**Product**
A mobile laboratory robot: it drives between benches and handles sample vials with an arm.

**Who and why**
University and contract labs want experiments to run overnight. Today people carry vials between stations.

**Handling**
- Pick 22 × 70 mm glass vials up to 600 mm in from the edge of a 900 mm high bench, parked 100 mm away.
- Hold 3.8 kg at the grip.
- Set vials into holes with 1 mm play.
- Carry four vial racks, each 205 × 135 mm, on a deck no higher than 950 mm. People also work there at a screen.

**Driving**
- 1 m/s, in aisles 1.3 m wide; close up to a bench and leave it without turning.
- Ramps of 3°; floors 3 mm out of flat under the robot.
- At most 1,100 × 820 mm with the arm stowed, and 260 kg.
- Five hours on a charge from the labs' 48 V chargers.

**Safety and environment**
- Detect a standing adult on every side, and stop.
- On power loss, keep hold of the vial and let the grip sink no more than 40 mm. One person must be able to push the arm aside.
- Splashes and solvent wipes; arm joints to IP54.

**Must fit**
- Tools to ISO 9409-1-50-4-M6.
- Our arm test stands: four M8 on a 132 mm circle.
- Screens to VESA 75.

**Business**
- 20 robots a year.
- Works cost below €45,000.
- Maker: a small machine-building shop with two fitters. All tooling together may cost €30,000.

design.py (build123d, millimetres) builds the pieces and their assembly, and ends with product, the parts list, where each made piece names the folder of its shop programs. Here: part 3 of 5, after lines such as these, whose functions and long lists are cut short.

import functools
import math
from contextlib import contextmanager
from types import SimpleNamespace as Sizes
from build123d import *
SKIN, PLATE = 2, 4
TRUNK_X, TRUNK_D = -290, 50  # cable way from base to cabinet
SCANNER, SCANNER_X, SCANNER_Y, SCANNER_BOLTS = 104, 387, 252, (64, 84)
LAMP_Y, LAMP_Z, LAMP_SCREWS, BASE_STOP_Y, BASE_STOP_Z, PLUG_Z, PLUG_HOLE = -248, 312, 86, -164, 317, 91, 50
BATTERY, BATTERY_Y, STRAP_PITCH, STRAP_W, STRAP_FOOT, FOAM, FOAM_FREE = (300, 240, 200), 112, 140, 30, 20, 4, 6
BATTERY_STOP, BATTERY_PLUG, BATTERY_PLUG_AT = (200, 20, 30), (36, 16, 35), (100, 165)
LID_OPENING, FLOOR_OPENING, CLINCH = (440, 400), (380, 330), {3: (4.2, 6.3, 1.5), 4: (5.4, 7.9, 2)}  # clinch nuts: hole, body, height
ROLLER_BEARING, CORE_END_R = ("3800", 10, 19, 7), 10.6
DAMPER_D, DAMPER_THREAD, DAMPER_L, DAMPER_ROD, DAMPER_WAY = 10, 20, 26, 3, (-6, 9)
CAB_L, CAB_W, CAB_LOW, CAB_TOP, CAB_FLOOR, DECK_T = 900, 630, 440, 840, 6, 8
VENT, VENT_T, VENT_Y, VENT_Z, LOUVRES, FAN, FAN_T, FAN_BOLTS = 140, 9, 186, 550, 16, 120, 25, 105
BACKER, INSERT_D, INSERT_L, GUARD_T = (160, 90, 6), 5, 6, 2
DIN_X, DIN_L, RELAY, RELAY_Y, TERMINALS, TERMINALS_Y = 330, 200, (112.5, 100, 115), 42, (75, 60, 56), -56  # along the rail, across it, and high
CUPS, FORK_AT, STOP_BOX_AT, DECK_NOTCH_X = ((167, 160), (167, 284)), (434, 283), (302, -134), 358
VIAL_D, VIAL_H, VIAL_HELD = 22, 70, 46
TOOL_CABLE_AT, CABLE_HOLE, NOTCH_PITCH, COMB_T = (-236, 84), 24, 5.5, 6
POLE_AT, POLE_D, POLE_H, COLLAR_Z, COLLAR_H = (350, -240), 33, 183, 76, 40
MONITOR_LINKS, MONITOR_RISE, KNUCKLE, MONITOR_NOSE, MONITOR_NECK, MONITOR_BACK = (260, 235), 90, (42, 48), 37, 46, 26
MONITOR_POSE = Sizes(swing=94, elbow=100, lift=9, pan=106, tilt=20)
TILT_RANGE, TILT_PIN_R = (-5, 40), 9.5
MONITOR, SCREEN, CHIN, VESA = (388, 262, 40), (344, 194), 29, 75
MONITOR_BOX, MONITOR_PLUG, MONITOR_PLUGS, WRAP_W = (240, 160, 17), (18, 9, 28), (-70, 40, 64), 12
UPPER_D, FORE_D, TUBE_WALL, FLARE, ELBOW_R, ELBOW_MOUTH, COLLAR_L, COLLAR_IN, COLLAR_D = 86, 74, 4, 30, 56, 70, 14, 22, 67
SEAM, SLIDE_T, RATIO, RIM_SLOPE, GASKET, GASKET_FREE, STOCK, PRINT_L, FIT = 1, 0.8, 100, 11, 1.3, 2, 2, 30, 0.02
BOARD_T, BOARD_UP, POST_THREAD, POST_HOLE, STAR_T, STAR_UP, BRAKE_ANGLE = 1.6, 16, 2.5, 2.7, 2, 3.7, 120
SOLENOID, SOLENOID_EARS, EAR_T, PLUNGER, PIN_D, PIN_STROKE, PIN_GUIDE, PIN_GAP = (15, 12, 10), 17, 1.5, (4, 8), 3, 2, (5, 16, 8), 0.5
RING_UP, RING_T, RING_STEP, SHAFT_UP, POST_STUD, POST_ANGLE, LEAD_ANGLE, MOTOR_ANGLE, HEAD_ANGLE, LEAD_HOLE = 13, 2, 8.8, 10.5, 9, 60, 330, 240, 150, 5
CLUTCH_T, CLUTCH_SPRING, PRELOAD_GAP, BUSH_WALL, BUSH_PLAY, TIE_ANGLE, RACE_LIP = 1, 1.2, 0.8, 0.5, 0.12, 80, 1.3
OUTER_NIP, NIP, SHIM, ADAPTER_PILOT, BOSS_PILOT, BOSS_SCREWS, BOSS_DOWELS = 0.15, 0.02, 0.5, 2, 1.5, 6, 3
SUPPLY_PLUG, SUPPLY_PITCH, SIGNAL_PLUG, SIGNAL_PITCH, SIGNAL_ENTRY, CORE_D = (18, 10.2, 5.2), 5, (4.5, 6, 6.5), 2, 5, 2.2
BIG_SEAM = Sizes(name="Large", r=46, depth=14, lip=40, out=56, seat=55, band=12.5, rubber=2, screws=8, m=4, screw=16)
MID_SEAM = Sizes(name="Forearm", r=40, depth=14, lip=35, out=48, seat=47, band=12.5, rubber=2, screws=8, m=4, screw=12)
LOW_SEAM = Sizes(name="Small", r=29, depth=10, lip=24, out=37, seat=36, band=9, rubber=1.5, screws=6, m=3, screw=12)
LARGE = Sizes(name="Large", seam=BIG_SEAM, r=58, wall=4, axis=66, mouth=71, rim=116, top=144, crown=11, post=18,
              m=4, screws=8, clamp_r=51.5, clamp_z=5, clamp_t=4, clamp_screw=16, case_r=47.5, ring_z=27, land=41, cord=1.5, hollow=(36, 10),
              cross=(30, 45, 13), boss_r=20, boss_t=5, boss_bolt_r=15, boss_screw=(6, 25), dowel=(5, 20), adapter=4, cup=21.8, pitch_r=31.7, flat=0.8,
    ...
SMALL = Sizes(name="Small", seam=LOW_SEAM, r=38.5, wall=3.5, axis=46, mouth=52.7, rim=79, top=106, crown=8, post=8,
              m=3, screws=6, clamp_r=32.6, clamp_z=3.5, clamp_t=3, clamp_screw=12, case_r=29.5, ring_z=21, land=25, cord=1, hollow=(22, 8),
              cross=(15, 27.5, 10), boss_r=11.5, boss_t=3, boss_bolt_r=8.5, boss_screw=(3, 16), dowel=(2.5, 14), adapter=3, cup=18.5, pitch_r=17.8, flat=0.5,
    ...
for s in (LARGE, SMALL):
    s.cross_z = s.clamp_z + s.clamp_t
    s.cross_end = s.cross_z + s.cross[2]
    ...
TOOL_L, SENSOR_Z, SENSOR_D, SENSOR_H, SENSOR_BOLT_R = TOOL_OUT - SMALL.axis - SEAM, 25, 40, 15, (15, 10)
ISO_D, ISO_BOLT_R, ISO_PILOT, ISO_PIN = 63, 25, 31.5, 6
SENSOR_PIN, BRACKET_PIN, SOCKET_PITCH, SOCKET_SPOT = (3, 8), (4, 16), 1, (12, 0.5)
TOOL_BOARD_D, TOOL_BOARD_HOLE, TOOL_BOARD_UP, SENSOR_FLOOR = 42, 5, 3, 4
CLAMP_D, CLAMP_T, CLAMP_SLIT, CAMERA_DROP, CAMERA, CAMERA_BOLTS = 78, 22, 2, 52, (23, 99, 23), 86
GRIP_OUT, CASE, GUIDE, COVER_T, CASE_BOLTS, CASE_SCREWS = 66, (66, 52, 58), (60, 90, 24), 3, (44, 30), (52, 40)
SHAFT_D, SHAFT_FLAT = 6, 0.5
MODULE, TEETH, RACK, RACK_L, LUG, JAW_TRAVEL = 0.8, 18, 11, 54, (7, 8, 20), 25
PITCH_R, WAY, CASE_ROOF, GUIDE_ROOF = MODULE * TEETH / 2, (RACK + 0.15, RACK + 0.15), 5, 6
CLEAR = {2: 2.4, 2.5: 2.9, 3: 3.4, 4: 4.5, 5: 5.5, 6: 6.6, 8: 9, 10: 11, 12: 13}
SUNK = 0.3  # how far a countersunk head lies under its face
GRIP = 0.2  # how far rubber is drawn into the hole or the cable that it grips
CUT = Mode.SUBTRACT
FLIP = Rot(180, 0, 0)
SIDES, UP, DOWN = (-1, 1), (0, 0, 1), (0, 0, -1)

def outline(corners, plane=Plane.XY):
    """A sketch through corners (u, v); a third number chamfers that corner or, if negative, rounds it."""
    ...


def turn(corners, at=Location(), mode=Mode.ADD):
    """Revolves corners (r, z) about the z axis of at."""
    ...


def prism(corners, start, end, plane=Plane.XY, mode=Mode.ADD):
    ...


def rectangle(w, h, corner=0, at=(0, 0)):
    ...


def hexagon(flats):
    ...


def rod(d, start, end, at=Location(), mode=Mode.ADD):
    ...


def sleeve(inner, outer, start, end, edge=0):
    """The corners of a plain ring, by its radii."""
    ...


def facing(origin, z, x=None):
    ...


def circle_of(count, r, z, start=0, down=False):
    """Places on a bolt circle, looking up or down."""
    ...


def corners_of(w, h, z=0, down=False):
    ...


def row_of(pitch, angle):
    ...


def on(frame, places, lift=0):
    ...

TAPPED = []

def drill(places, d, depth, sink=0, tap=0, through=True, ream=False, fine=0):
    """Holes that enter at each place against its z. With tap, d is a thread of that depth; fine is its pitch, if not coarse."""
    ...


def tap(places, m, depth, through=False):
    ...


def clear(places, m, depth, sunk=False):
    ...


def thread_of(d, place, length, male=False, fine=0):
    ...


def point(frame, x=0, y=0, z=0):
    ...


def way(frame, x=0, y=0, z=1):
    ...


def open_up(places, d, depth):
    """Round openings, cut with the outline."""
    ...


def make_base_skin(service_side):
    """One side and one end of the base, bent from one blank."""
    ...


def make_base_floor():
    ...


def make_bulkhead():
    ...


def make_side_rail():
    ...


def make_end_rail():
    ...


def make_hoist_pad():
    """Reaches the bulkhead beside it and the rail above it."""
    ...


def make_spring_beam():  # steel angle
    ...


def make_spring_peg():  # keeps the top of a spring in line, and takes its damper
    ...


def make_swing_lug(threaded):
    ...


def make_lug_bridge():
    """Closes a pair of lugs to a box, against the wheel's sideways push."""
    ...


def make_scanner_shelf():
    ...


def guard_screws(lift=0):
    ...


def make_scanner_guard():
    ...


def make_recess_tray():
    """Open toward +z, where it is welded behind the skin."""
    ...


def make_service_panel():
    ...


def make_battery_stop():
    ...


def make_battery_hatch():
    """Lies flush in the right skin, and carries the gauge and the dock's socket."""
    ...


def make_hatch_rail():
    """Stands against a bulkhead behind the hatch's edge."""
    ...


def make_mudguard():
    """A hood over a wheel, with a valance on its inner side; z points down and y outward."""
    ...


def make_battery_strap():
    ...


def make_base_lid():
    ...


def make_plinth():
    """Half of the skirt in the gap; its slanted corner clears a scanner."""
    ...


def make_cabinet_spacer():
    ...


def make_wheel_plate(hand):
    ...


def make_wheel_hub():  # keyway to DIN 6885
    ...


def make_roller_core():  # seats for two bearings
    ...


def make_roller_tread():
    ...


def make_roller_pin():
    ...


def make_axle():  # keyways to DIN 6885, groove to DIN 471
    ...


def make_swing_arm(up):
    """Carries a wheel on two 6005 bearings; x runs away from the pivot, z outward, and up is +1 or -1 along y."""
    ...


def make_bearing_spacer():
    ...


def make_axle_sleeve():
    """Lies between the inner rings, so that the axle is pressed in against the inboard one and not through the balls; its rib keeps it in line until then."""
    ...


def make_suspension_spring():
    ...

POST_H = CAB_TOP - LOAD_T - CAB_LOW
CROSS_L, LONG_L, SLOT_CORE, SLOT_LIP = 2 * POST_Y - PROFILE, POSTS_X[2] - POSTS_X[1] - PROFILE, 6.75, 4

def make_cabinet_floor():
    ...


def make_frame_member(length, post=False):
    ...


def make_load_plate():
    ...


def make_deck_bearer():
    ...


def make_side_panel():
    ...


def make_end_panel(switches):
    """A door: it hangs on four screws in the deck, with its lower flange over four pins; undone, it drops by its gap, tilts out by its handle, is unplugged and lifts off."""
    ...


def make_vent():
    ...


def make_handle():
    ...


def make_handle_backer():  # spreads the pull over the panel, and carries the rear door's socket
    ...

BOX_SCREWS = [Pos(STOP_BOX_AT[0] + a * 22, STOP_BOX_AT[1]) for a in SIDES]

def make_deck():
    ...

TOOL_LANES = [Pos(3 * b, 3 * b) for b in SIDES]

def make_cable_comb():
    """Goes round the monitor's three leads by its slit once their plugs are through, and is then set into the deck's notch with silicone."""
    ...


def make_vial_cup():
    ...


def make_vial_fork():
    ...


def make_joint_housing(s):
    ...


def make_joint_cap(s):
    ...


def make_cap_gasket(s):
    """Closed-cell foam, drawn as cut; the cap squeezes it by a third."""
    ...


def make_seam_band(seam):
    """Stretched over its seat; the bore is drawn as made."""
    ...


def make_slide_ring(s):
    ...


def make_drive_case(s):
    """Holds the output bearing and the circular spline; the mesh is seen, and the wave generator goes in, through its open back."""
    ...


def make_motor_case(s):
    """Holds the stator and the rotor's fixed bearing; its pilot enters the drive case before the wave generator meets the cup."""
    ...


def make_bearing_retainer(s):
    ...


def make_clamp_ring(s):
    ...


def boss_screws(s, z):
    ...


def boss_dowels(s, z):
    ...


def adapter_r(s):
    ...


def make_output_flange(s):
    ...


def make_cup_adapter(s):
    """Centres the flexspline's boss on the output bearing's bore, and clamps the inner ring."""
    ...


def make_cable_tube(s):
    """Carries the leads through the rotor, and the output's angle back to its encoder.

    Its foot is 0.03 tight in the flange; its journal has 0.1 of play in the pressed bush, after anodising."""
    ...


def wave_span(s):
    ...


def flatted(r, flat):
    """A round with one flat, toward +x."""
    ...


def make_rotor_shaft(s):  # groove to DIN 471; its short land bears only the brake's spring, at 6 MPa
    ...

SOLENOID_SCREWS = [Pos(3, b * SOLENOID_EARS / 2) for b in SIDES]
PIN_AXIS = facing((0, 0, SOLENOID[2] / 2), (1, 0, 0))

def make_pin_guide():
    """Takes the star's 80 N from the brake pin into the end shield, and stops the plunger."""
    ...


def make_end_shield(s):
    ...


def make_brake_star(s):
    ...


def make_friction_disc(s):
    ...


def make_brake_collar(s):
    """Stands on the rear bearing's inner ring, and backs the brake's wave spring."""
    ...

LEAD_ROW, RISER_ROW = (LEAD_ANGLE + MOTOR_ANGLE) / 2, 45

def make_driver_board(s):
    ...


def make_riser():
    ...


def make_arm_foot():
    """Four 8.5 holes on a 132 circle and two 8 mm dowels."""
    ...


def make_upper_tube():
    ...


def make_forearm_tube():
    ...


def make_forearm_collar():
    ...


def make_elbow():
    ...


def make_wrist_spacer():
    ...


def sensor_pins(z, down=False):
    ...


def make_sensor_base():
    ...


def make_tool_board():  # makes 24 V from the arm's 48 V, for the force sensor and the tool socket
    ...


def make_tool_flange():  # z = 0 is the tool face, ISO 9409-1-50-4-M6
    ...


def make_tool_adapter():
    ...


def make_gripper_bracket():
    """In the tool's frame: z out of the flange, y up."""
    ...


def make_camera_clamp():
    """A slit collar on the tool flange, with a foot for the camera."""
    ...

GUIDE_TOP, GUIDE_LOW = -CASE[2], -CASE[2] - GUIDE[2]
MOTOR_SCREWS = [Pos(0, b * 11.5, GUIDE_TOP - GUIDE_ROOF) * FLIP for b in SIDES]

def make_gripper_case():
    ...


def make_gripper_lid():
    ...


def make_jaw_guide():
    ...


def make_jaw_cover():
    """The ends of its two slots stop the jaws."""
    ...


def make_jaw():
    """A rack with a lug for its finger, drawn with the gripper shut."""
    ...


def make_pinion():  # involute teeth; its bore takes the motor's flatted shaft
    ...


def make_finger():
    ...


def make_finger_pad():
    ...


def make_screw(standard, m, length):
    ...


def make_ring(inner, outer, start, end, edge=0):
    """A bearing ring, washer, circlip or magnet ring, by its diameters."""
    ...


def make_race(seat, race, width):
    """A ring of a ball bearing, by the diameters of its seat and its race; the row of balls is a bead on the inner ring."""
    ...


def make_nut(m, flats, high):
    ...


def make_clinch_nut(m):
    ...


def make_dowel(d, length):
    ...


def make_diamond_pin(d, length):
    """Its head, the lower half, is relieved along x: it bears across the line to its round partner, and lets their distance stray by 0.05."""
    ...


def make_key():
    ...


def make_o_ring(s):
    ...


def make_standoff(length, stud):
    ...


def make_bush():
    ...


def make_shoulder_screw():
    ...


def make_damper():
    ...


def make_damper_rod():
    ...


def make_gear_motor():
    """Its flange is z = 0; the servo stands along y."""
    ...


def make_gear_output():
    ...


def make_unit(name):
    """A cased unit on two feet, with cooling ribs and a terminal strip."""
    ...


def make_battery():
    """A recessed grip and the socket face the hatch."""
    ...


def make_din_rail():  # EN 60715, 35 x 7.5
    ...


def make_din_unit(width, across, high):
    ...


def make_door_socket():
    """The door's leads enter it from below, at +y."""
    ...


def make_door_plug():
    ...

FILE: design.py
def make_scanner():
    with BuildPart() as scanner:
        prism(rectangle(SCANNER, SCANNER, -2.5), 0, 84)
        with BuildSketch(Plane.XY.offset(84)):
            RectangleRounded(SCANNER, SCANNER, 2.5)
        with BuildSketch(Plane.XY.offset(96)):
            RectangleRounded(SCANNER - 18, SCANNER - 18, 12)
        loft()
        for face in (Plane.YZ, Plane.XZ.offset(-SCANNER - 4)):
            prism(rectangle(58, 22, -4, (-14, 72)), SCANNER / 2, SCANNER / 2 + 4, face)
        tap(corners_of(*SCANNER_BOLTS, down=True), 5, 10)
        tap(guard_screws(), 4, 8)
    return scanner.part


def make_scanner_optic():
    with BuildPart() as optic:
        turn([(0, 96), (36, 96), (36, 102), (43, 136), (43, 146, -3), (0, 146)])
    return optic.part


HOIST_EYE = 36


def make_hoist_swivel():
    with BuildPart() as swivel:
        turn([(0, -20), (6, -20, 1), (6, 0), (17, 0), (17, 3), (15, 3), (15, 16), (17, 16), (17, 24, -4), (0, 24)])
        prism(hexagon(31), 3, 15)
        add(Pos(0, 0, HOIST_EYE) * Rot(0, 90, 0) * Solid.make_torus(13, 5.5))
        TAPPED.append(thread_of(12, Pos(), 20, male=True))
    return swivel.part


def make_hoist_link():
    with BuildPart() as link:
        with BuildSketch(Plane.XY.offset(HOIST_EYE)):
            with Locations((0, -34.45)):
                SlotOverall(74, 46, rotation=90)
                SlotOverall(54, 26, rotation=90, mode=CUT)
        extrude(amount=5, both=True)
        fillet(link.edges().filter_by(Plane.XY), 4.9)
    return link.part


def make_device_head(shape, barrel_d=22):
    """The front of a panel device, with its threaded barrel through the panel."""
    with BuildPart() as head:
        if isinstance(shape, tuple):
            prism(rectangle(*shape[:2], -3), 0, shape[2])
            rod(shape[3], 0, shape[4])
        else:
            turn([(0, 0), (shape / 2, 0), (shape / 2, shape / 3, -shape / 15), (0, shape / 3)])
        rod(barrel_d, -14, 0)
        TAPPED.append(thread_of(barrel_d, Pos(), 14, male=True))
    return head.part


def make_device_block(barrel_d=22):
    """The nut and contact block behind the panel."""
    with BuildPart() as block:
        rod(barrel_d * 1.3, 0, 8)
        prism(rectangle(barrel_d * 1.3, barrel_d * 1.5, -1), 8, barrel_d * 2)
        drill([FLIP], barrel_d, 15, tap=15)
    return block.part


def make_button_cap(d, high):
    with BuildPart() as cap:
        turn([(0, 0), (d / 2, 0), (d / 2, high, -1), (0, high)])
    return cap.part


def make_mushroom(d):
    with BuildPart() as cap:
        turn([(0, 0), (11, 0), (11, 8), (d / 2, 9), (d / 2, 19, -4), (d / 4, 21), (0, 21.5)])
    return cap.part


def make_selector_knob(d):
    with BuildPart() as knob:
        rod(d, 0, 6)
        prism(rectangle(d / 3.5, d * 1.1, -1.5), 0, 18)
    return knob.part


def make_port_cap():
    with BuildPart() as cap:
        add(Pos(0, -1, 6) * Rot(-20, 0, 0) * Solid.revolve(outline([(0, 0), (14, 0), (14, 5, -2), (9, 5), (9, 7, -1), (0, 7)], Plane.XZ), 360, Axis.Z))
        prism([(12.5, -13), (17, -13), (17, 2, -4), (10, 6), (8, 4), (8, 0), (11.5, 0), (14.5, -2), (14.5, -11), (12.5, -11)], -4, 4, Plane.YZ)
        rod(18, 0, 6)
    return cap.part


def make_hmi():
    with BuildPart() as hmi:
        prism(rectangle(128, 102, -4), 0, 6)
        chamfer(hmi.edges().group_by(Axis.Z)[-1], 2)
        prism(rectangle(118, 92), -30, 0)
        prism(rectangle(96, 55, at=(0, 2)), 5, 6, mode=CUT)
    return hmi.part


def make_pane(w, h, t, corner=0):
    with BuildPart() as pane:
        prism(rectangle(w, h, corner), 0, t)
    return pane.part


def make_gauge():
    with BuildPart() as gauge:
        prism(rectangle(92, 46, -4), 0, 4)
        prism(rectangle(79.8, 35.8, -2), -24, 0)
        prism(rectangle(66, 22), 3, 4, mode=CUT)
    return gauge.part


def make_status_lamp():
    with BuildPart() as lamp:
        prism(rectangle(LAMP_SCREWS + 14, 20, -2), 0, 3)
        prism([(-36, 3), (36, 3), (34, 10, -3), (-34, 10, -3)], -8, 8, Plane.XZ)
        for k in range(6):
            add(Pos((k - 2.5) * 10.5, 0, 8.5) * Solid.make_sphere(3.5))
        open_up([Pos(a * LAMP_SCREWS / 2, 0, 3) for a in SIDES], CLEAR[3], 3)
    return lamp.part


def make_hole_plug():
    neck = PLUG_HOLE / 2 - 0.1
    with BuildPart() as plug:
        turn([(0, 1), (neck - 1, 1), (neck - 1, -8), (neck - 0.4, -8), (neck + 0.6, -SKIN - 0.6), (neck + 0.6, -SKIN), (neck, -SKIN), (neck, 0), (30, 0), (30, 3, -2), (0, 3)])
        with BuildSketch():
            with PolarLocations(0, 6, 0, 180):
                Rectangle(PLUG_HOLE + 4, 5)
        extrude(amount=-8, mode=CUT)
    return plug.part


def make_grommet(hole, wall, bore, lanes=(Pos(),), split_at=None):
    """A rubber lining for a cable hole, with a lip on one face and a bore at each lane; a split one opens from its rim through both bores."""
    with BuildPart() as grommet:
        turn([(0, -wall), (hole / 2 + GRIP, -wall), (hole / 2 + GRIP, 0), (0.55 * hole + 1, 0), (0.55 * hole + 1, 1.5, -0.7), (0, 1.5)])
        open_up(on(Pos(0, 0, 1.5), lanes), bore, wall + 1.5)
        if split_at is not None:
            prism(rectangle(hole, 0.3, at=(hole / 2 - 4, 0)), -wall, 1.5, Plane(Rot(0, 0, split_at)), CUT)
    return grommet.part


def make_fan():
    with BuildPart() as fan:
        prism(rectangle(FAN, FAN, -6), 0, FAN_T)
        turn(sleeve(21, FAN / 2 - 2, 3, FAN_T), mode=CUT)
        with BuildSketch():
            Circle(FAN / 2 - 2)
            Circle(21, mode=CUT)
            with PolarLocations(0, 2, 45, 180):
                Rectangle(FAN, 5, mode=CUT)
        extrude(amount=3, mode=CUT)
        with PolarLocations(0, 7):
            add(Pos(37, 0, 14) * Rot(35, 0, 0) * Pos(-19, -13, -0.6) * Solid.make_box(37, 26, 1.2))
        open_up(corners_of(FAN_BOLTS, FAN_BOLTS, FAN_T), CLEAR[4], FAN_T)
    return fan.part


def make_fan_guard():
    with BuildPart() as guard:
        with BuildSketch():
            for r in range(57, 10, -9):
                Circle(r)
                Circle(r - 1.6, mode=CUT)
            with PolarLocations(0, 2, 45, 180):
                Rectangle(FAN_BOLTS * math.sqrt(2), 2)
            with GridLocations(FAN_BOLTS, FAN_BOLTS, 2, 2):
                Circle(4.5)
                Circle(CLEAR[4] / 2, mode=CUT)
        extrude(amount=GUARD_T)
    return guard.part


def make_stop_box():
    with BuildPart() as box:
        prism(rectangle(68, 68, -4), 0, 34)
        tap([Pos(*STOP_BOX_AT).inverse() * place * FLIP for place in BOX_SCREWS], 5, 10)
    return box.part


def make_stop_box_lid():
    with BuildPart() as lid:
        prism(rectangle(68, 68, -4), 34, 58)
        fillet(lid.edges().group_by(Axis.Z)[-1], 3)
    return lid.part


def make_stop_collar():
    with BuildPart() as collar:
        turn([(0, 0), (28, 0), (28, 1.5), (15, 1.5), (15, 12), (0, 12)])
    return collar.part


def make_keyboard():  # all keys of one size
    with BuildPart() as keyboard:
        prism([(-66, 0, 2), (66, 0, 2), (66, 19, -4), (-66, 11, -4)], -220, 220, Plane.YZ)
        with BuildSketch(Plane(Pos(0, 0, 14) * Rot(3.5, 0, 0))):
            for x, columns, rows, y in ((-66, 15, 5, -11), (-66, 15, 1, 51), (109, 3, 2, 20), (109, 3, 1, -49), (176, 4, 5, -11)):
                with Locations((x, y)):
                    with GridLocations(18.5, 19, columns, rows):
                        Rectangle(15, 15.5)
        extrude(amount=5)
    return keyboard.part


def make_mouse():
    with BuildPart() as mouse:
        for z, length, width, shift in ((0, 100, 56, 0), (9, 108, 62, 0), (24, 90, 52, -3), (34, 44, 26, -10)):
            with BuildSketch(Plane.XY.offset(z)):
                with Locations((0, shift)):
                    Ellipse(width / 2, length / 2)
        loft()
        rod(20, -3, 3, facing((0, 26, 22), (1, 0, 0)))
    return mouse.part


def make_game_pad():  # a flat-topped shell
    half = [(30, -22, -14), (52, -58, -12), (78, -48, -14), (66, 26, -20), (40, 44, -12)]
    with BuildPart() as pad:
        prism(half + [(-x, y, r) for x, y, r in reversed(half)], 0, 44)
        fillet(pad.edges().filter_by(Plane.XY), 9)
        prism([(-38, -1), (38, -1), (30, 16, -10), (-30, 16, -10)], -60, 70, Plane.XZ, CUT)
        for a in SIDES:
            turn([(0, 43), (12, 43), (5, 49), (5, 55), (10, 56), (10, 60, -1.5), (0, 60)], Pos(a * 22, -6))
        for button in on(Pos(46, 16), circle_of(4, 9, 0)):
            rod(8, 40, 48, button)
        prism(rectangle(24, 8, at=(-46, 16)), 40, 48)
        prism(rectangle(8, 24, at=(-46, 16)), 40, 48)
    return pad.part


def make_vial():
    r = VIAL_D / 2
    with BuildPart() as vial:
        turn([(0, 0), (r, 0, -2), (r, VIAL_H, -0.5), (r - 1.2, VIAL_H), (r - 1.2, 1.5), (0, 1.5)])
    return vial.part


# Monitor and its gas-sprung arm
ALONG_Y = Rot(-90, 0, 0)
VESA_SCREWS = corners_of(VESA, VESA)


def make_monitor_foot():
    with BuildPart() as foot:
        prism(rectangle(104, 112, -10, (8, -2)), 0, 11)
        fillet(foot.edges().group_by(Axis.Z)[-1], 4)
        turn([(0, 10), (36, 10), (23, 17, -8), (21, 32), (0, 32)])
        tap([FLIP], 10, 20)
    return foot.part


def make_monitor_pole():
    with BuildPart() as pole:
        turn([(0, 32), (POLE_D / 2, 32), (POLE_D / 2, POLE_H, -2), (0, POLE_H)])
    return pole.part


def make_monitor_lower_link():
    reach, rise = MONITOR_LINKS[0], MONITOR_RISE
    with BuildPart() as link:
        prism([(10, 4), (reach, rise - 46), (reach, rise - 8), (reach - 26, rise - 8), (reach - 34, rise - 20, -10), (10, 33)], -15, 15, Plane.XZ)
        fillet([e for e in link.edges() if e.length > 150], 6)
        turn([(0, 0), (22, 0, -2), (22, COLLAR_H, -2), (0, COLLAR_H)])
        turn([(0, rise - 48), (22, rise - 48, -10), (22, rise), (10, rise), (10, rise + 30), (0, rise + 30)], Pos(reach, 0))
        rod(POLE_D + 0.1, 0, COLLAR_H, mode=CUT)
        prism(rectangle(46, 9, -4), -15, 15, Plane(Pos(62, 0, 26) * Rot(0, -10, 0) * Rot(90, 0, 0)), CUT)
    return link.part


def make_monitor_knuckle():
    x, z = KNUCKLE
    with BuildPart() as knuckle:
        turn([(0, 0), (23, 0), (23, 44, -4), (0, 44)])
        prism([(-10, 8), (x - 16, 8), (x + 6, 18), (x + 18, 12), (x + 22, 22), (x + 17, z), (x + 12, z + 17, -10), (x - 14, z + 17), (-10, 43)], -15, 15, Plane.XZ)
        rod(20.1, 0, 30.5, mode=CUT)
        rod(14, -22, 22, Pos(x, 0, z) * ALONG_Y)
    return knuckle.part


def make_monitor_upper_link():
    reach = MONITOR_LINKS[1]
    with BuildPart() as link:
        prism(rectangle(reach + 34, 40, -16, (reach / 2, 0)), -21, 21, Plane.XZ)
        fillet(link.edges().filter_by(Plane.XZ), 3)
        prism([(-20, -25), (reach - 25, -25), (reach - 25, 15), (34, 15), (26, 25), (-20, 25)], -15.05, 15.05, Plane.XZ, CUT)
        rod(14.1, -22, 22, ALONG_Y, CUT)
        wrist = Pos(reach, 0, 0) * Rot(0, MONITOR_POSE.lift, 0)
        prism(rectangle(MONITOR_NOSE, 26, at=(MONITOR_NOSE / 2, 0)), -24, -10, Plane(wrist))
        turn([(0, -24), (15, -24, -2), (15, -10), (7, -10), (7, 14), (0, 14)], wrist * Pos(MONITOR_NOSE, 0))
    return link.part


def make_monitor_swivel():
    with BuildPart() as swivel:
        turn([(7.05, -10), (14, -10), (14, 20, -3), (0, 20), (0, 14.5), (7.05, 14.5)])
        prism([(9, -5), (MONITOR_NECK + 13, -5, -9), (MONITOR_NECK + 13, 15, -9), (9, 15)], -9, 9, Plane.XZ)
        rod(8, -16, 16, Pos(MONITOR_NECK, 0, 5) * ALONG_Y)
        rod(3, -14, 14, Pos(MONITOR_NECK + TILT_PIN_R, 0, 5) * ALONG_Y)
    return swivel.part


def make_monitor_plate():
    """z = 0 is the VESA 75 face."""
    with BuildPart() as plate:
        prism(rectangle(VESA + 20, VESA + 20, -8), -3, 0)
        for x in (-15.05, 9.05):
            prism([(-14, -3), (-9, -MONITOR_BACK - 8, -7), (9, -MONITOR_BACK - 8, -7), (14, -3)], x, x + 6, Plane.YZ)
        rod(8.1, -16, 16, facing((0, 0, -MONITOR_BACK), (1, 0, 0)), CUT)
        with BuildSketch(Plane.YZ):
            SlotArc(Edge.make_circle(TILT_PIN_R, Plane((0, -MONITOR_BACK, 0)), 90 + TILT_RANGE[0], 90 + TILT_RANGE[1]), 3.02)
        extrude(amount=16, both=True, mode=CUT)
        open_up(VESA_SCREWS, CLEAR[4], 3)
    return plate.part


def make_monitor_case():
    w, h, t = MONITOR
    with BuildPart() as case:
        for z, inset in ((MONITOR_BOX[2], 60), (t - 14, 24)):
            with BuildSketch(Plane.XY.offset(z)):
                RectangleRounded(w - inset, h - inset, 12)
        loft()
        prism(rectangle(*MONITOR_BOX[:2], -6), 0, MONITOR_BOX[2])
        for corner in corners_of(MONITOR_BOX[0] - 20, MONITOR_BOX[1] - 20, down=True):  # the screws of its back cover
            turn(sleeve(2.8, 3.4, -1.5, 0), corner, CUT)
            prism(hexagon(2.5), -1.5, 0, Plane(corner), CUT)
        prism(rectangle(w, h, -11), t - 14, t)
        prism(rectangle(w - 5, h - CHIN - 2.5, -8, (0, CHIN / 2 - 1.25)), t - 1.5, t, mode=CUT)
        tap(on(Pos(), [p * FLIP for p in VESA_SCREWS]), 4, 9)
    return case.part


def make_monitor_bezel():
    w, h, t = MONITOR
    with BuildPart() as bezel:
        prism(rectangle(w - 5, h - CHIN - 2.5, -8, (0, CHIN / 2 - 1.25)), t - 1.5, t)
        prism(rectangle(SCREEN[0] + 2.4, SCREEN[1] + 2.4, at=(0, CHIN / 2 - 1.25)), t - 1.5, t, mode=CUT)
    return bezel.part


# Inside the joints
def make_circular_spline(s):
    with BuildPart() as spline:
        turn(sleeve(s.pitch_r + 0.05, s.spline_r, s.spline_z, s.web_z, 0.3))
        clear(circle_of(s.spline_screws, s.spline_bolt_r, s.web_z), s.m, s.spline_t)
    return spline.part


def make_flexspline(s):
    bore, z, wall, floor = s.tube[1] / 2 + 0.5, s.boss_z, 0.6, s.boss_z + BOSS_PILOT + 0.7
    with BuildPart() as cup:
        turn([(bore, z), (s.boss_r, z, 0.3), (s.boss_r, floor), (s.pitch_r - 0.3, floor), (s.pitch_r - 0.3, s.spline_z), (s.pitch_r, s.spline_z), (s.pitch_r, s.web_z - 0.8),
              (s.pitch_r - 0.3 - wall, s.web_z - 0.8), (s.pitch_r - 0.3 - wall, floor + wall), (s.boss_r, floor + wall), (s.boss_r, z + s.boss_t), (bore, z + s.boss_t)])
        clear(boss_screws(s, z + s.boss_t), s.boss_screw[0], s.boss_t)
        drill(boss_dowels(s, z + s.boss_t), s.dowel[0], s.boss_t)
    return cup.part


def make_wave_generator(s):
    """Its hub stands on the front bearing's inner ring."""
    (start, end), rim, hub = wave_span(s), s.pitch_r - 0.95, s.bearing[1] / 2 + RACE_LIP
    with BuildPart() as cam:
        turn([(0, start), (rim, start, 0.3), (rim, end, 0.3), (0.92 * rim, end), (0.92 * rim, end - 1), (0.8 * rim, end - 1), (0.8 * rim, end), (hub, end), (hub, s.front_bearing_z), (0, s.front_bearing_z)])
        extrude(flatted(s.seat_r + 1.5 * FIT, s.flat), s.front_bearing_z, dir=UP, mode=CUT)
    return cam.part


def make_stator(s):
    with BuildPart() as stator:
        turn(sleeve(s.air_r, s.stator_r, s.stack_z, s.stack_z + s.stack, 0.2))
    return stator.part


def make_windings(s):
    """Eighteen end turns on a potted ring."""
    inner, outer = s.air_r + 0.7, s.stator_r - 1.8
    with BuildPart() as windings:
        turn(sleeve(inner, outer, 0, s.winding / 3))
        with BuildSketch():
            with PolarLocations((inner + outer) / 2, 18):
                Rectangle(outer - inner - 1, inner * 0.27)
        extrude(amount=s.winding)
    return windings.part


def make_motor_ring(s):
    low, hub, top, bore = (*(s.shield_top + up for up in (RING_STEP, SHAFT_UP, RING_UP)), s.seat_r + 1.5 * FIT)
    with BuildPart() as ring:
        turn([(bore, low), (s.seat_r + 7, low), (s.seat_r + 7, top), (s.seat_r + 3.5, top), (s.seat_r + 3.5, hub), (bore, hub)])
    return ring.part


def make_solenoid():
    """A coil of 2100 turns in a steel frame; the return spring lies in its bore."""
    length, width, high = SOLENOID
    with BuildPart() as solenoid:
        prism(rectangle(length, width, at=(length / 2, 0)), 0, high)
        prism(rectangle(5, SOLENOID_EARS + 4, at=(SOLENOID_SCREWS[0].position.X, 0)), 0, EAR_T)
        rod(PLUNGER[0] + 0.2, 0, PLUNGER[1] + PIN_STROKE, PIN_AXIS, CUT)
        open_up(on(Pos(0, 0, EAR_T), SOLENOID_SCREWS), CLEAR[2], EAR_T)
    return solenoid.part


def make_brake_pin():
    """The solenoid's plunger with its hardened nose, drawn pulled in."""
    nose, tip, back = PIN_D / 2 - FIT, -PIN_GUIDE[0] - 0.2, PIN_STROKE + PLUNGER[1]
    with BuildPart() as pin:
        turn([(0, tip), (nose, tip, 0.2), (nose, PIN_STROKE), (PLUNGER[0] / 2, PIN_STROKE), (PLUNGER[0] / 2, back, 0.3), (0, back)])
    return pin.part


def make_supply_plug():
    """A keyed socket that lies on the board, with its plug; the leads enter at x = 0."""
    length, width, high = SUPPLY_PLUG
    with BuildPart() as plug:
        prism([(-width / 2, 0), (width / 2, 0, 1.2), (width / 2, high, 1.2), (-width / 2, high)], length / 3, length, Plane.YZ)
        prism(rectangle(width - 1, high - 0.6, -1, (0, high / 2)), 0, length / 3, Plane.YZ)
    return plug.part


def make_board_plug(width, high=SIGNAL_PLUG[2]):
    """A keyed, latched socket that stands on the board, with its plug."""
    with BuildPart() as plug:
        prism(rectangle(SIGNAL_PLUG[0], width), 0, 0.6 * high)
        prism(rectangle(SIGNAL_PLUG[0], width - 0.8, 0.6), 0.6 * high, high)
    return plug.part


def make_force_sensor():
    with BuildPart() as sensor:
        turn([(0, 0), (SENSOR_D / 2, 0), (SENSOR_D / 2, 7), (SENSOR_D / 2 - 3, 7), (SENSOR_D / 2 - 3, 9), (SENSOR_D / 2, 9), (SENSOR_D / 2, SENSOR_H), (0, SENSOR_H)])
        tap(circle_of(4, SENSOR_BOLT_R[0], 0, 45, down=True), 3, 5)
        tap(circle_of(4, SENSOR_BOLT_R[1], SENSOR_H, 45), 4, 7)
        drill(on(Rot(0, 0, 90), sensor_pins(0, True)) + sensor_pins(SENSOR_H), SENSOR_PIN[0] + FIT / 2, 4.5, through=False)
    return sensor.part


INLINE_L = 48


def make_inline_plug():
    """A plug screwed into its socket, with a moulded grip on each."""
    half = [(0, 0), (3.2, 0), (4.5, 7), (4.5, 18), (5, 18), (5, INLINE_L / 2 - 0.3), (4.6, INLINE_L / 2 - 0.3)]
    with BuildPart() as plug:
        turn(half + [(r, INLINE_L - z) for r, z in reversed(half)])
    return plug.part


def make_tool_connector():
    with BuildPart() as connector:
        turn([(0, -8), (4, -8), (4, 0), (5.5, 0), (5.5, 10), (4.5, 10), (4.5, 26), (3, 32), (0, 32)])
        TAPPED.append(thread_of(8, Pos(), 8, male=True, fine=SOCKET_PITCH))
    return connector.part


def make_camera():
    deep, length, high = CAMERA
    with BuildPart() as camera:
        prism(rectangle(length, deep, -9), -high, 0)
        fillet(camera.edges().group_by(Axis.Z)[0], 2)
        open_up([Pos(x, 0, -high) * FLIP for x in (-25, -8, 10, 25)], 8, 1)
        tap([Pos(b * CAMERA_BOLTS / 2, 0) for b in SIDES], 3, 5)
    return camera.part


def make_gripper_motor():
    with BuildPart() as motor:
        turn([(3.05, -2), (7 - FIT, -2), (7 - FIT, 0), (14, 0), (14, 22), (13, 22), (13, 44), (10, 44), (10, 50), (0, 50), (0, 8), (3.05, 8)])
        tap(on(Pos(0, 0, GUIDE_ROOF - GUIDE_TOP), MOTOR_SCREWS), 3, 5)
    return motor.part


def make_gripper_shaft():
    with BuildPart() as shaft:
        add(make_dowel(SHAFT_D, GUIDE[2] + 7))
        prism(rectangle(2, SHAFT_D, at=(SHAFT_D / 2 - SHAFT_FLAT + 1, 0)), 0, RACK - 1, mode=CUT)
    return shaft.part


def make_cable_wrap(leads):
    """A hook-and-loop tie round 5 mm leads that lie side by side."""
    with BuildPart() as wrap:
        with BuildSketch():
            SlotCenterToCenter(NOTCH_PITCH * (leads - 1), 8.5)
            SlotCenterToCenter(NOTCH_PITCH * (leads - 1), 6, mode=CUT)
        extrude(amount=WRAP_W / 2, both=True)
    return wrap.part


def make_cable_strap(d):
    """A hook-and-loop strap round a tube, with a loop for the tool cables."""
    with BuildPart() as strap:
        with BuildSketch():
            Circle(d / 2 + 1.5)
            add(outline(rectangle(14, 22, -6, (d / 2 + 4, 0))))
            Circle(d / 2, mode=CUT)
            add(outline(rectangle(7.5, 19, -3, (d / 2 + 5.5, 0))), mode=CUT)
        extrude(amount=9, both=True)
    return strap.part


# ======== The parts list, and the record of what is put where, in the order of assembly
PIECES, SHAPES, PLACES, BODIES, JOINS, JOINTS, STOPS, SPRINGS, FOLLOWERS, COUPLES, DRIVES, CABLES, STEPS = {}, {}, {}, {"base": []}, [], [], [], [], [], [], [], [], [[]]
STEEL, ALU, CAST_ALU = "mild steel S235", "aluminium 6061-T6", "aluminium A356"
NAVY, WHITE, ORANGE, GREY, BLACK = "#262c42 paint", "#f0f2f8 paint", "#f0661e plastic", "#77787a paint", "#17191c paint"


def made(name, material, finish, shape):
    PIECES[name], SHAPES[name] = {"folder": name.lower().replace(" ", "_").replace("-", "_"), "material": material, "finish": finish}, shape
    TAPPED.clear()
    return name


def bought(name, sold_as, finish, grams, shape, material="steel", **more):
    PIECES[name], SHAPES[name] = {"bought": sold_as, "finish": finish, "material": material, "grams": grams, **more}, shape
    if TAPPED:
        PIECES[name]["threads"] = TAPPED[:]
    TAPPED.clear()
    return name


def standard(name, sold_as, shape, **more):
    PIECES[name], SHAPES[name] = {"bought": sold_as, **more}, shape
    TAPPED.clear()
    return name


def copy_of(name, place, body):
    PLACES.setdefault(name, []).append(place)
    BODIES.setdefault(body, []).append(f"{name}-{len(PLACES[name])}")
    return BODIES[body][-1]


def step(copies, frame=Pos(), come=UP, travel=400, **more):
    moves = {"path": [[v * length for v in way(frame, *d)] for d, length in come]} if isinstance(come, list) else {"from": way(frame, *come), "travel": travel}
    STEPS[-1].append({"put": copies, **({} if not STEPS[-1] or "in_place" in more else moves), **more})


def put(name, place=Pos(), body="base", come=UP, travel=400, **more):
    """One copy; come is the way it comes from, in its own frame."""
    copy = copy_of(name, place, body)
    step([copy], place, come, travel, **more)
    return copy


def put_all(name, places, body="base", come=UP, travel=400):
    if len({tuple(way(place, *come)) for place in places}) > 1:
        return [put(name, place, body, come, travel) for place in places]
    copies = [copy_of(name, place, body) for place in places]
    step(copies, places[0], come, travel)
    return copies


def put_unit(parts, frame, come=UP, travel=400):
    """The parts (name, place, body) of one bought unit, in one step."""
    copies = [copy_of(name, frame * place, body) for name, place, body in parts]
    step(copies, frame, come, travel)
    return copies


@contextmanager
def group(name, frame=Pos(), come=UP, travel=400):
    STEPS.append([])
    yield
    steps = STEPS.pop()
    STEPS[-1].append({"group": name, "steps": steps})
    step([f"@{name}"], frame, come, travel)


def screws(kind, m, length, places, body="base", bright=False):
    """Those in the wheels, swing arms, joints and tool go in with threadlocker."""
    name = {"ISO4762": "Cap screw", "ISO10642": "Countersunk screw", "ISO7380": "Button screw"}[kind] + f" M{m}x{length}" + " zinc" * bright
    if name not in PIECES:
        standard(name, f"{kind} M{m}x{length}", make_screw(kind, m, length), **({"finish": "zinc steel"} if bright else {}))
    return put_all(name, on(Pos(), places, -SUNK * (kind == "ISO10642")), body, travel=length + 20)


def join(how, first, *others):
    JOINS.extend([first, other, how] for other in others)


def hinge(name, fixed, moves, frame, axis=UP, **more):
    JOINTS.append({"name": name, "type": "hinge", "on": fixed, "moves": moves, "at": point(frame), "axis": way(frame, *axis), **more})


def ball_bearing(number, bore, outside, width):
    inner, outer = f"Bearing {number} inner ring", f"Bearing {number} outer ring"
    if inner not in PIECES:
        race = bore + 0.32 * (outside - bore)
        standard(inner, f"BEARING {number}", make_race(bore, race, width))
        standard(outer, f"BEARING {number}", make_race(outside, race + 0.1, width))
    return inner, outer


def put_bearing(sizes, place, inner_body, outer_body, come=UP, travel=150):
    inner, outer = ball_bearing(*sizes)
    return put_unit([(inner, Pos(), inner_body), (outer, Pos(), outer_body)], place, come, travel)


def put_device(name, place, wall, top=None, lift=0):
    """A panel device: its head from the front, then its nut and block from behind."""
    put_unit([(name, Pos(), "base")] + ([(top, Pos(0, 0, lift), "base")] if top else []), place, travel=40)
    put(f"{name} block", place * Pos(0, 0, -wall) * FLIP, travel=45)


def device(name, sold_as, finish, head, top=None, barrel_d=22):
    bought(name, sold_as, finish, 20, make_device_head(head, barrel_d), "zinc")
    bought(f"{name} block", sold_as, "black plastic", 20, make_device_block(barrel_d), "PA6")
    if top:
        bought(f"{name} cap", sold_as, top[0], 5, top[1](), "PC")

def list_pieces():
    made("Left skin", STEEL, NAVY, make_base_skin(True))
    made("Right skin", STEEL, NAVY, make_base_skin(False))
    for name, make in (("Base floor", make_base_floor), ("Bulkhead", make_bulkhead), ("Side rail", make_side_rail), ("End rail", make_end_rail),
                       ("Hoist pad", make_hoist_pad), ("Spring beam", make_spring_beam), ("Scanner shelf", make_scanner_shelf),
                       ("Spring peg", make_spring_peg), ("Lug bridge", make_lug_bridge), ("Recess tray", make_recess_tray),
                       ("Mudguard", make_mudguard), ("Hatch rail", make_hatch_rail), ("Battery hatch", make_battery_hatch), ("Scanner guard", make_scanner_guard)):
        made(name, STEEL, NAVY, make())
    made("Inner lug", STEEL, NAVY, make_swing_lug(True))
    made("Outer lug", STEEL, NAVY, make_swing_lug(False))
    made("Base lid", STEEL, BLACK, make_base_lid())
    made("Plinth", STEEL, BLACK, make_plinth())
    made("Battery strap", STEEL, "zinc steel", make_battery_strap())
    made("Battery stop", STEEL, "zinc steel", make_battery_stop())
    made("Service panel", "stainless steel 304", "stainless steel", make_service_panel())
    made("Cabinet spacer", ALU, "aluminium", make_cabinet_spacer())
    for side, hand in (("Left-hand", -1), ("Right-hand", 1)):
        made(f"{side} wheel plate", CAST_ALU, "#9c9a98 paint", make_wheel_plate(hand))
        made(f"{side} swing arm", ALU, "aluminium", make_swing_arm(hand))
    made("Bearing spacer", ALU, "aluminium", make_bearing_spacer())
    made("Axle sleeve", ALU, "aluminium", make_axle_sleeve())
    made("Wheel hub", ALU, "aluminium", make_wheel_hub())
    made("Roller core", ALU, "aluminium", make_roller_core())
    made("Roller tread", "TPU", "#d6a845 plastic", make_roller_tread())
    made("Roller pin", "stainless steel 303", "stainless steel", make_roller_pin())
    made("Axle", "steel C45", "blackened steel", make_axle())
    made("Suspension spring", "spring steel", "blackened steel", make_suspension_spring())
    made("Cabinet floor", "aluminium 5052-H32", BLACK, make_cabinet_floor())
    made("Frame post", "aluminium 6063-T6", "aluminium", make_frame_member(POST_H, post=True))
    made("Cross rail", "aluminium 6063-T6", "aluminium", make_frame_member(CROSS_L))
    made("Long rail", "aluminium 6063-T6", "aluminium", make_frame_member(LONG_L))
    made("Load plate", ALU, "aluminium", make_load_plate())
    made("Deck bearer", ALU, "aluminium", make_deck_bearer())
    made("Side panel", "steel DC01", WHITE, make_side_panel())
    made("Rear panel", "steel DC01", WHITE, make_end_panel(True))
    made("Front panel", "steel DC01", WHITE, make_end_panel(False))
    made("Vent", "ASA", "#f2f2f2 plastic", make_vent())
    made("Handle", "PETG", ORANGE, make_handle())
    made("Handle backer", ALU, "aluminium", make_handle_backer())
    made("Deck", ALU, "aluminium", make_deck())
    made("Cable comb", "rubber NBR", "black rubber", make_cable_comb())
    made("White cup", "resin", "white plastic", make_vial_cup())
    made("Black cup", "resin", "black plastic", make_vial_cup())
    PIECES["White cup"]["folder"] = PIECES["Black cup"]["folder"] = "vial_cup"
    made("Vial fork", "PETG", "white plastic", make_vial_fork())
    made("Riser", ALU, "aluminium", make_riser())
    made("Arm foot", ALU, "aluminium", make_arm_foot())
    made("Upper tube", ALU, "aluminium", make_upper_tube())
    made("Elbow", CAST_ALU, GREY, make_elbow())
    made("Forearm tube", ALU, "aluminium", make_forearm_tube())
    made("Forearm collar", ALU, BLACK, make_forearm_collar())
    made("Wrist spacer", ALU, GREY, make_wrist_spacer())
    for seam in (BIG_SEAM, MID_SEAM, LOW_SEAM):
        made(f"{seam.name} band", "rubber NBR", "black rubber", make_seam_band(seam))
    for s in (LARGE, SMALL):
        list_joint(s)
    made("Pin guide", "phosphor bronze", "bronze", make_pin_guide())
    made("Sensor base", ALU, "aluminium", make_sensor_base())
    made("Tool flange", ALU, "aluminium", make_tool_flange())
    made("Tool board", "FR4", "green", make_tool_board())
    for name, make in (("Tool adapter", make_tool_adapter), ("Gripper bracket", make_gripper_bracket), ("Camera clamp", make_camera_clamp),
                       ("Gripper case", make_gripper_case), ("Jaw guide", make_jaw_guide), ("Jaw cover", make_jaw_cover), ("Finger", make_finger)):
        made(name, ALU, BLACK, make())
    made("Gripper lid", ALU, "#666d7c paint", make_gripper_lid())
    made("Jaw", "steel C45", "blackened steel", make_jaw())
    made("Pinion", "steel C45", "steel", make_pinion())
    made("Finger pad", "rubber NBR", "black rubber", make_finger_pad())
    list_bought()


def list_joint(s):
    n = s.name
    made(f"{n} housing", CAST_ALU, GREY, make_joint_housing(s))
    made(f"{n} cap", "resin", "white plastic", make_joint_cap(s))
    made(f"{n} gasket", "foam", "black rubber", make_cap_gasket(s))
    made(f"{n} slide ring", "acetal (POM)", "black plastic", make_slide_ring(s))
    for name, make in (("drive case", make_drive_case), ("motor case", make_motor_case), ("clamp ring", make_clamp_ring), ("output flange", make_output_flange),
                       ("end shield", make_end_shield), ("cable tube", make_cable_tube)):
        made(f"{n} {name}", ALU, "aluminium", make(s))
    made(f"{n} cup adapter", "structural steel S355", "blackened steel", make_cup_adapter(s))
    made(f"{n} rotor shaft", "steel C45", "blackened steel", make_rotor_shaft(s))
    made(f"{n} bearing retainer", "stainless steel 304", "stainless steel", make_bearing_retainer(s))
    made(f"{n} brake star", "stainless spring steel 301", "stainless steel", make_brake_star(s))
    made(f"{n} friction disc", "phosphor bronze", "bronze", make_friction_disc(s))
    made(f"{n} brake collar", "stainless steel 303", "stainless steel", make_brake_collar(s))
    made(f"{n} driver board", "FR4", "green", make_driver_board(s))
    gear, motor = f"strain wave reducer, cup component set {s.size}, {RATIO} to 1, with a dowelled boss and a hollow wave generator with a hub for a flatted shaft", f"frameless torque motor {s.motor}"
    bought(f"{n} circular spline", gear, "grey steel", s.grams[0], make_circular_spline(s))
    bought(f"{n} flexspline", gear, "bright steel", s.grams[1], make_flexspline(s))
    bought(f"{n} wave generator", gear, "bright steel", s.grams[2], make_wave_generator(s))
    bought(f"{n} stator", motor, "steel", s.grams[3], make_stator(s))
    bought(f"{n} windings", motor, "copper", s.grams[4] / 2, make_windings(s), "copper")
    bought(f"{n} rotor", motor, "nickel", s.grams[5], make_ring(2 * s.rotor_r, 2 * s.air_r - 1.2, s.stack_z, s.stack_z + s.stack, 0.2))
    bore, outside, width = 2 * s.cross[0], 2 * s.cross[1], s.cross[2]
    cross, race = f"crossed roller bearing {bore:g} x {outside:g} x {width}", (bore + outside) / 2
    bought(f"{n} output bearing inner ring", cross, "bright steel", s.grams[6] * 0.45, make_ring(bore, race - 0.05, s.cross_z, s.cross_end, 0.5))
    bought(f"{n} output bearing outer ring", cross, "bright steel", s.grams[6] * 0.55, make_ring(race + 0.05, outside, s.cross_z, s.cross_end, 0.5))
    standard(f"{n} shaft seal", f"ORING {round(2 * s.land - 1.7 * s.cord)}x{s.cord}", make_o_ring(s))
    top = s.shield_top + RING_UP
    bought(f"{n} motor encoder ring", f"magnetic encoder ring, incremental, bore {2 * s.seat_r:g}", "black plastic", s.size / 2, make_motor_ring(s))
    bought(f"{n} output encoder ring", f"magnetic encoder ring on a steel carrier, absolute 19 bit, bore {s.ring_bore:g}", "black plastic", s.size / 5, make_ring(s.ring_bore, 2 * s.seat_r + 6, top - RING_T, top))
    bought(f"{n} bearing shim", f"laminated shim ring {bore:g} x {2 * adapter_r(s):g} x {SHIM}, peels by 0.025", "bright steel", s.size / 10, make_ring(bore + 0.1, 2 * adapter_r(s), s.cross_end, s.cross_end + SHIM))
    standard(f"{n} boss dowel", "ISO2338 {}x{}".format(*s.dowel), make_dowel(*s.dowel))
    shaft, outer = 2 * s.clutch[0], s.bearing[2] - 0.4
    for joint, force, finish in ((n, s.clutch_force, "blackened steel"), ("Base", s.clutch_force // 2, "bright steel"))[:1 + (s is LARGE)]:
        bought(f"{joint} brake spring", f"wave spring {shaft + 0.4:g} x {2 * s.clutch[1] - 1}, free height 2.5, {force} N at {CLUTCH_SPRING}", finish, s.size / 10,
               make_ring(shaft + 0.4, 2 * s.clutch[1] - 1, s.spring_z, s.spring_z + CLUTCH_SPRING), "spring steel")
    bought(f"{n} preload spring", f"wave spring washer for a {s.bearing[0]} bearing, free height 2, {2 * s.size} N at {PRELOAD_GAP}", "blackened steel", s.size / 25,
           make_ring(outer - 4.5, outer, s.rear_bearing_end, s.rear_bearing_end + PRELOAD_GAP), "spring steel")
    bought(f"{n} brake circlip", f"external circlip {shaft} x {s.circlip[1]}, DIN 471", "blackened steel", s.size / 14, make_ring(s.circlip[0], shaft + 4.5, s.circlip_z, s.circlip_z + s.circlip[1]), "spring steel", flexible=True)
    end, bush = s.shield_top + SHAFT_UP, s.tube[1] + 2 * BUSH_WALL
    bought(f"{n} tube bush", f"thin-wall plain bush {s.tube[1]} x {bush:g} x {s.bush}, filled PTFE, 5 m/s", "black plastic", s.size / 40, make_ring(s.tube[1] + 0.05, bush, end - s.bush, end), "PTFE")
    pitch, high = s.motor_plug
    bought(f"{n} motor plug", f"keyed board socket with its plug, three poles at {pitch} mm, 250 V {s.amps + 1} A", "white plastic", s.size / 10, make_board_plug(3 * pitch + 1, high), "PA6")
    bought(f"{n} cap post", f"hexagon standoff M2.5 x {s.post}, male and female", "brass", s.post / 8, make_standoff(s.post, 6), "brass")


def list_bought():
    drive = "servo gear motor 48 V 400 W with brake and safety encoder, right-angle planetary 20 to 1, keyed hollow shaft 20"
    bought("Wheel gear motor", drive, BLACK, 3200, make_gear_motor())
    bought("Wheel gear output", drive, "steel", 140, make_gear_output())
    damper = f"hydraulic damper M{DAMPER_D} x 1 with return spring, stroke {DAMPER_WAY[1] - DAMPER_WAY[0]}, 250 N at 0.1 m/s"
    bought("Damper", damper, "blackened steel", 22, make_damper())
    bought("Damper rod", damper, "bright steel", 3, make_damper_rod())
    bought("Key", "parallel key 6 x 6 x 28, DIN 6885 A", "steel", 7, make_key())
    bought("Circlip", "external circlip 25, DIN 471", "blackened steel", 2, make_ring(23.9, 29, 0, 1.2), "spring steel", flexible=True)
    number, bore, outside, width = ROLLER_BEARING
    sealed, race = f"double-row ball bearing {number}-2RS, {bore} x {outside} x {width}, static load 1.4 kN", bore + 0.32 * (outside - bore)
    bought(f"Bearing {number} inner ring", sealed, "bright steel", 3, make_ring(bore, race, 0, width, 0.2))
    bought(f"Bearing {number} outer ring", sealed, "bright steel", 5, make_ring(race + 0.1, outside, 0, width, 0.2))
    bought("Axle washer", "large washer M8, ISO 7093", "zinc steel", 6, make_ring(8.4, 24, 0, 2))
    bought("Pivot bush", "flanged composite bush 12 x 14 x 12, flange 20", "bronze", 5, make_bush(), "bronze")
    bought("Shoulder screw", "shoulder screw 12 x 55, M10, ISO 7379", "blackened steel", 70, make_shoulder_screw())
    standard("Nut M12", "ISO4032 M12", make_nut(12, 18, 10.8))
    for m in CLINCH:
        standard(f"Clinch nut M{m}", f"CLINCH M{m}", make_clinch_nut(m))
    standard("Vent insert", f"INSERT M4x{INSERT_L}", make_ring(4, INSERT_D, -INSERT_L, 0))
    bought("Battery pad", f"self-adhesive foam tape {STRAP_W} x {FOAM_FREE}, with a slip film", "black foam", 5, make_pane(BATTERY[0] - 40, STRAP_W, FOAM_FREE), "foam")
    standard("Lid washer", "ISO7089 M8", make_ring(8.4, 16, 0, 1.6))
    standard("Foot dowel", "ISO2338 8x20", make_dowel(8, 20))
    standard("Tool dowel", "ISO2338 6x16", make_dowel(ISO_PIN, 16))
    bought("Hoist swivel", "swivel lifting ring M12, 500 kg", "#f0661e paint", 230, make_hoist_swivel())
    bought("Hoist link", "swivel lifting ring M12, 500 kg", "#f0661e paint", 90, make_hoist_link())
    pack = "lithium iron phosphate battery 48 V 40 Ah with management board, protection, thermistor and a shrouded two-pole plug, 120 A"
    bought("Battery", pack, "#2850a0 plastic", 19000, make_battery(), "ABS")
    bought("Battery plug", pack, "grey plastic", 60, make_pane(*BATTERY_PLUG, 2), "PC")
    for name, sold_as, grams, finish in (("Wheel driver", "servo driver 48 V 30 A, logic and brake on 24 V, CAN, with a safety bus for safe torque off, safe stops 1 and 2, safe operating stop, safely limited speed and safe speed feedback", 450, BLACK),
                                         ("Base controller", "mecanum base controller 24 V, CAN and Ethernet", 350, "aluminium"),
                                         ("Converter", "DC converter 48 V to 24 V, 360 W", 600, "aluminium"),
                                         ("Contactor", "two-channel safety contactor 48 V 100 A, coil 24 V, with mirror contacts", 400, "black plastic"),
                                         ("Main fuse", "fuse 80 A in its holder", 120, "black plastic"),
                                         ("Charge fuse", "fuse 40 A in its holder", 110, "black plastic"),
                                         ("Charge contactor", "two-pole DC contactor 60 V 50 A, normally open, coil 24 V", 260, "black plastic"),
                                         ("Distribution block", "fused distribution block 48 V 100 A, two plus bars and a minus bar", 450, "black plastic"),
                                         ("Arm controller", "six-axis arm control box, 48 V DC, 600 W, with its own contactors, brake resistor, two-channel emergency and protective stop inputs, and a safe output for the folded pose", 12000, "#b4b8bc paint"),
                                         ("Computer", "fanless industrial computer 24 V 60 W", 2400, BLACK),
                                         ("Router", "wireless router and Ethernet switch 24 V 8 W", 500, GREY)):
        bought(name, sold_as, finish, grams, make_unit(name), "aluminium")
    bought("DIN rail", "top-hat rail 35 x 7.5, EN 60715", "zinc steel", 70, make_din_rail())
    bought("Safety relay", "modular programmable safety relay 24 V, fourteen two-channel inputs, eight two-channel outputs with delay, safety bus master with speed monitor, Ethernet, clip-on",
           "yellow plastic", 750, make_din_unit(*RELAY), "PA6")
    bought("Terminal block", "fused terminal block 24 V, twelve ways, clip-on", "grey plastic", 180, make_din_unit(*TERMINALS), "PA6")
    connector = "keyed and latched modular connector, seventeen poles 50 V 10 A, two USB and two Ethernet ways, with cable clamps"
    bought("Door socket", connector, "grey plastic", 110, make_door_socket(), "PC")
    bought("Door plug", connector, "grey plastic", 120, make_door_plug(), "PC")
    bought("Scanner", "safety laser scanner 24 V, 275 degrees, four field sets chosen by two input pairs, on its mounting foot", "#202428 paint", 1050, make_scanner(), "aluminium")
    bought("Scanner optic", PIECES["Scanner"]["bought"], "black plastic", 100, make_scanner_optic(), "PC")
    device("Stop button", "emergency stop 22 mm, mushroom 40, 2 NC", "black plastic", 30, ("#b0283a plastic", lambda: make_mushroom(40)))
    device("Base stop", "emergency stop 22 mm, mushroom 30, 2 NC", "yellow plastic", 27, ("#e0304a plastic", lambda: make_mushroom(30)))
    device("Start button", "push button 22 mm, 1 NO", "chrome", 30, ("#0f5a46 plastic", lambda: make_button_cap(23, 2)))
    device("Arm button", "lit push button 22 mm, 24 V, 1 NO", "chrome", 30, ("#6fe096 plastic", lambda: make_button_cap(23, 2)))
    device("Selector", "selector switch 22 mm, two positions", "chrome", 30, ("black plastic", lambda: make_selector_knob(23)))
    device("Port", "capped socket 22 mm, USB or Ethernet", "chrome", (26, 31, 3, 23, 16), ("#1e6ec8 plastic", make_port_cap))
    device("Isolator", "battery isolator switch 48 V 100 A", "#c4c8d0 paint", (62, 62, 5, 36, 8), ("black plastic", lambda: make_selector_knob(34)))
    device("Charging socket", "charging socket 48 V 30 A, four pilot contacts that mate last, with screw cap", "chrome", (62, 62, 4, 40, 14), ("chrome", lambda: make_button_cap(46, 14)))
    device("Dock socket", "shrouded panel socket 48 V 30 A for the charging dock, four pilot contacts that mate last", "#c4c8d0 paint", (44, 36, 4, 24, 8))
    device("Pilot button", "lit push button 12 mm, 24 V", "chrome", 15, barrel_d=12)
    bought("Touch panel", "touch screen 4.3 inch, 24 V, clip-in", "#3c4456 plastic", 280, make_hmi(), "ABS")
    bought("Touch panel glass", PIECES["Touch panel"]["bought"], "#8fa3c0 plastic", 20, make_pane(96, 55, 0.8), "glass")
    bought("Battery gauge", "battery gauge 48 V, clip-in", "#aab2bc plastic", 60, make_gauge(), "ABS")
    bought("Battery gauge glass", PIECES["Battery gauge"]["bought"], "black plastic", 4, make_pane(66, 22, 0.8), "PC")
    bought("Status lamp", "LED marker lamp 24 V 1 W, green", "#4fdc8c plastic", 25, make_status_lamp(), "PC")
    bought("Hole plug", "hole plug 50", "#15171c plastic", 10, make_hole_plug(), "LDPE")
    for name, ways, hole, *sizes in (("Trunk", "open", TRUNK_D, CAB_FLOOR, TRUNK_D - 5), ("Deck", "split, for two 5 mm cables", CABLE_HOLE, DECK_T, 5 - GRIP, TOOL_LANES, 45),
                                     ("Riser", "split, for three cores", CABLE_HOLE, DECK_T, CORE_D - GRIP, row_of(SUPPLY_PITCH / 2, RISER_ROW), RISER_ROW),
                                     ("Lead", "for a 3 mm cable", LEAD_HOLE, 4, 3 - GRIP),
                                     *[(f"{s.name} motor", "for three cores", s.lead[2], min(4, s.shield + 1), s.lead[0] - GRIP, row_of(s.lead[1], LEAD_ROW)) for s in (LARGE, SMALL)]):
        bought(f"{name} grommet", f"cable grommet in a {hole} hole, {ways}", "black rubber", hole / 10, make_grommet(hole, *sizes), "rubber")
    bought("Fan guard", "wire finger guard 120", "chrome", 20, make_fan_guard())
    bought("Fan", "fan 120 x 25, 24 V 3 W", "black plastic", 160, make_fan(), "PBT")
    station = "emergency stop station, mushroom 40, 2 NC"
    bought("Stop box", station, "black plastic", 90, make_stop_box(), "ABS")
    bought("Stop box lid", station, "#d8dcdc plastic", 50, make_stop_box_lid(), "ABS")
    bought("Stop box collar", station, "yellow plastic", 10, make_stop_collar(), "ABS")
    bought("Stop box cap", station, "#c8282c plastic", 15, make_mushroom(36), "ABS")
    bought("Keyboard", "wireless keyboard", "white plastic", 480, make_keyboard(), "ABS")
    bought("Mouse", "wireless mouse", "white plastic", 80, make_mouse(), "ABS")
    bought("Game pad", "wireless game controller", "#2a2e32 plastic", 280, make_game_pad(), "ABS")
    bought("Vial", "glass vial 22 x 70", "clear", 14, make_vial(), "glass", prop=True)
    arm = "desk monitor arm with gas spring and friction pivots, 9 kg, VESA 75"
    for name, finish, grams, make in (("foot", "chrome", 500, make_monitor_foot), ("pole", BLACK, 300, make_monitor_pole),
                                      ("ring", "chrome", 30, lambda: make_ring(POLE_D, 42, COLLAR_Z - 10, COLLAR_Z, 1)),
                                      ("lower link", "polished aluminium", 650, make_monitor_lower_link), ("knuckle", BLACK, 300, make_monitor_knuckle),
                                      ("upper link", "polished aluminium", 900, make_monitor_upper_link), ("swivel", BLACK, 150, make_monitor_swivel),
                                      ("plate", BLACK, 220, make_monitor_plate)):
        bought(f"Monitor {name}", arm, finish, grams, make(), "aluminium")
    monitor = "touch monitor 15.6 inch, 24 V 20 W, VESA 75"
    bought("Monitor case", monitor, "#eceef0 paint", 2600, make_monitor_case(), "aluminium")
    bought("Monitor bezel", monitor, "#30343a plastic", 100, make_monitor_bezel(), "glass")
    bought("Monitor screen", monitor, "#dde2f2 plastic", 300, make_pane(*SCREEN, 1.5), "glass")
    bought("Monitor plug", monitor, "black plastic", 8, make_pane(*MONITOR_PLUG, -2), "PVC")
    for name, leads in (("Tool wrap", 2), ("Monitor wrap", 3)):
        bought(name, f"hook-and-loop cable tie {WRAP_W} wide, for {leads} leads", "black fabric", 1, make_cable_wrap(leads), "fabric", flexible=True)
    bought("Board post", f"hexagon standoff M2.5 x {BOARD_UP}, male and female", "brass", 1.8, make_standoff(BOARD_UP, POST_STUD), "brass")
    solenoid = f"spring-return pin solenoid 48 V, 96 ohm, stroke {PIN_STROKE}, pulled in for 50 ms and held at a fifth of the voltage, hardened nose {PIN_D}"
    bought("Brake solenoid", solenoid, "zinc steel", 10, make_solenoid())
    bought("Brake pin", solenoid, "bright steel", 1.2, make_brake_pin())
    bought("Encoder reader", "magnetic encoder read head 3.3 V, SPI", "black plastic", 0.3, make_pane(3, 6, BOARD_UP - RING_UP - 0.5), "PBT")
    bought("In-line plug", "M8 cable plug and socket, four poles, IEC 61076-2-104", "black plastic", 12, make_inline_plug(), "PA6")
    bought("Supply plug", "XT30 board socket with its plug, two poles at 5 mm, 500 V 15 A, 30 A peak", "yellow plastic", 2, make_supply_plug(), "PA6")
    bought("Board plug", "keyed board socket with its plug, two poles at 2 mm, 100 V 2 A", "white plastic", 0.4, make_board_plug(SIGNAL_PLUG[1]), "PA6")
    bought("Tool plug", "keyed board socket with its plug, four poles at 2 mm, 100 V 2 A", "white plastic", 0.7, make_board_plug(SIGNAL_PLUG[1] + 2 * SIGNAL_PITCH), "PA6")
    bought("Board spacer", f"plain spacer 2.7 x 5 x {TOOL_BOARD_UP}", "brass", 0.4, make_ring(POST_HOLE, 5, 0, TOOL_BOARD_UP), "brass")
    standard("Sensor dowel", "ISO2338 {}x{}".format(*SENSOR_PIN), make_dowel(*SENSOR_PIN))
    bought("Sensor diamond pin", "diamond locating pin {} x {}, hardened and ground, shank m6".format(*SENSOR_PIN), "bright steel", 0.4, make_diamond_pin(*SENSOR_PIN))
    standard("Bracket dowel", "ISO2338 {}x{}".format(*BRACKET_PIN), make_dowel(*BRACKET_PIN))
    bought("Force sensor", "six-axis force and torque sensor, 24 V, RS-485, 300 N, 30 N m, overload five times", "stainless steel", 60, make_force_sensor(), "aluminium")
    bought("Tool connector", "M8 x 1 socket with its plug, eight poles, 24 V", "black plastic", 12, make_tool_connector(), "brass")
    bought("Camera", "depth camera 99 x 23 x 23, USB, 5 V", "aluminium", 75, make_camera(), "aluminium")
    motor = "brushless planetary gear motor 28 mm, 24 V 0.6 A, 30 rpm, 2.4 N m, with spring-applied brake, encoder and driver"
    bought("Gripper motor", motor, "steel", 130, make_gripper_motor())
    bought("Gripper motor shaft", motor, "bright steel", 7, make_gripper_shaft())
    bought("Gripper lamp", "LED 3 mm, blue, 24 V", "#5070ff plastic", 0.2, make_dowel(3, 5), "PC")
    for name, d in (("Upper strap", UPPER_D), ("Forearm strap", FORE_D)):
        bought(name, f"hook-and-loop cable strap 18 wide, for a {d} tube", "black fabric", 6, make_cable_strap(d), "fabric", flexible=True)
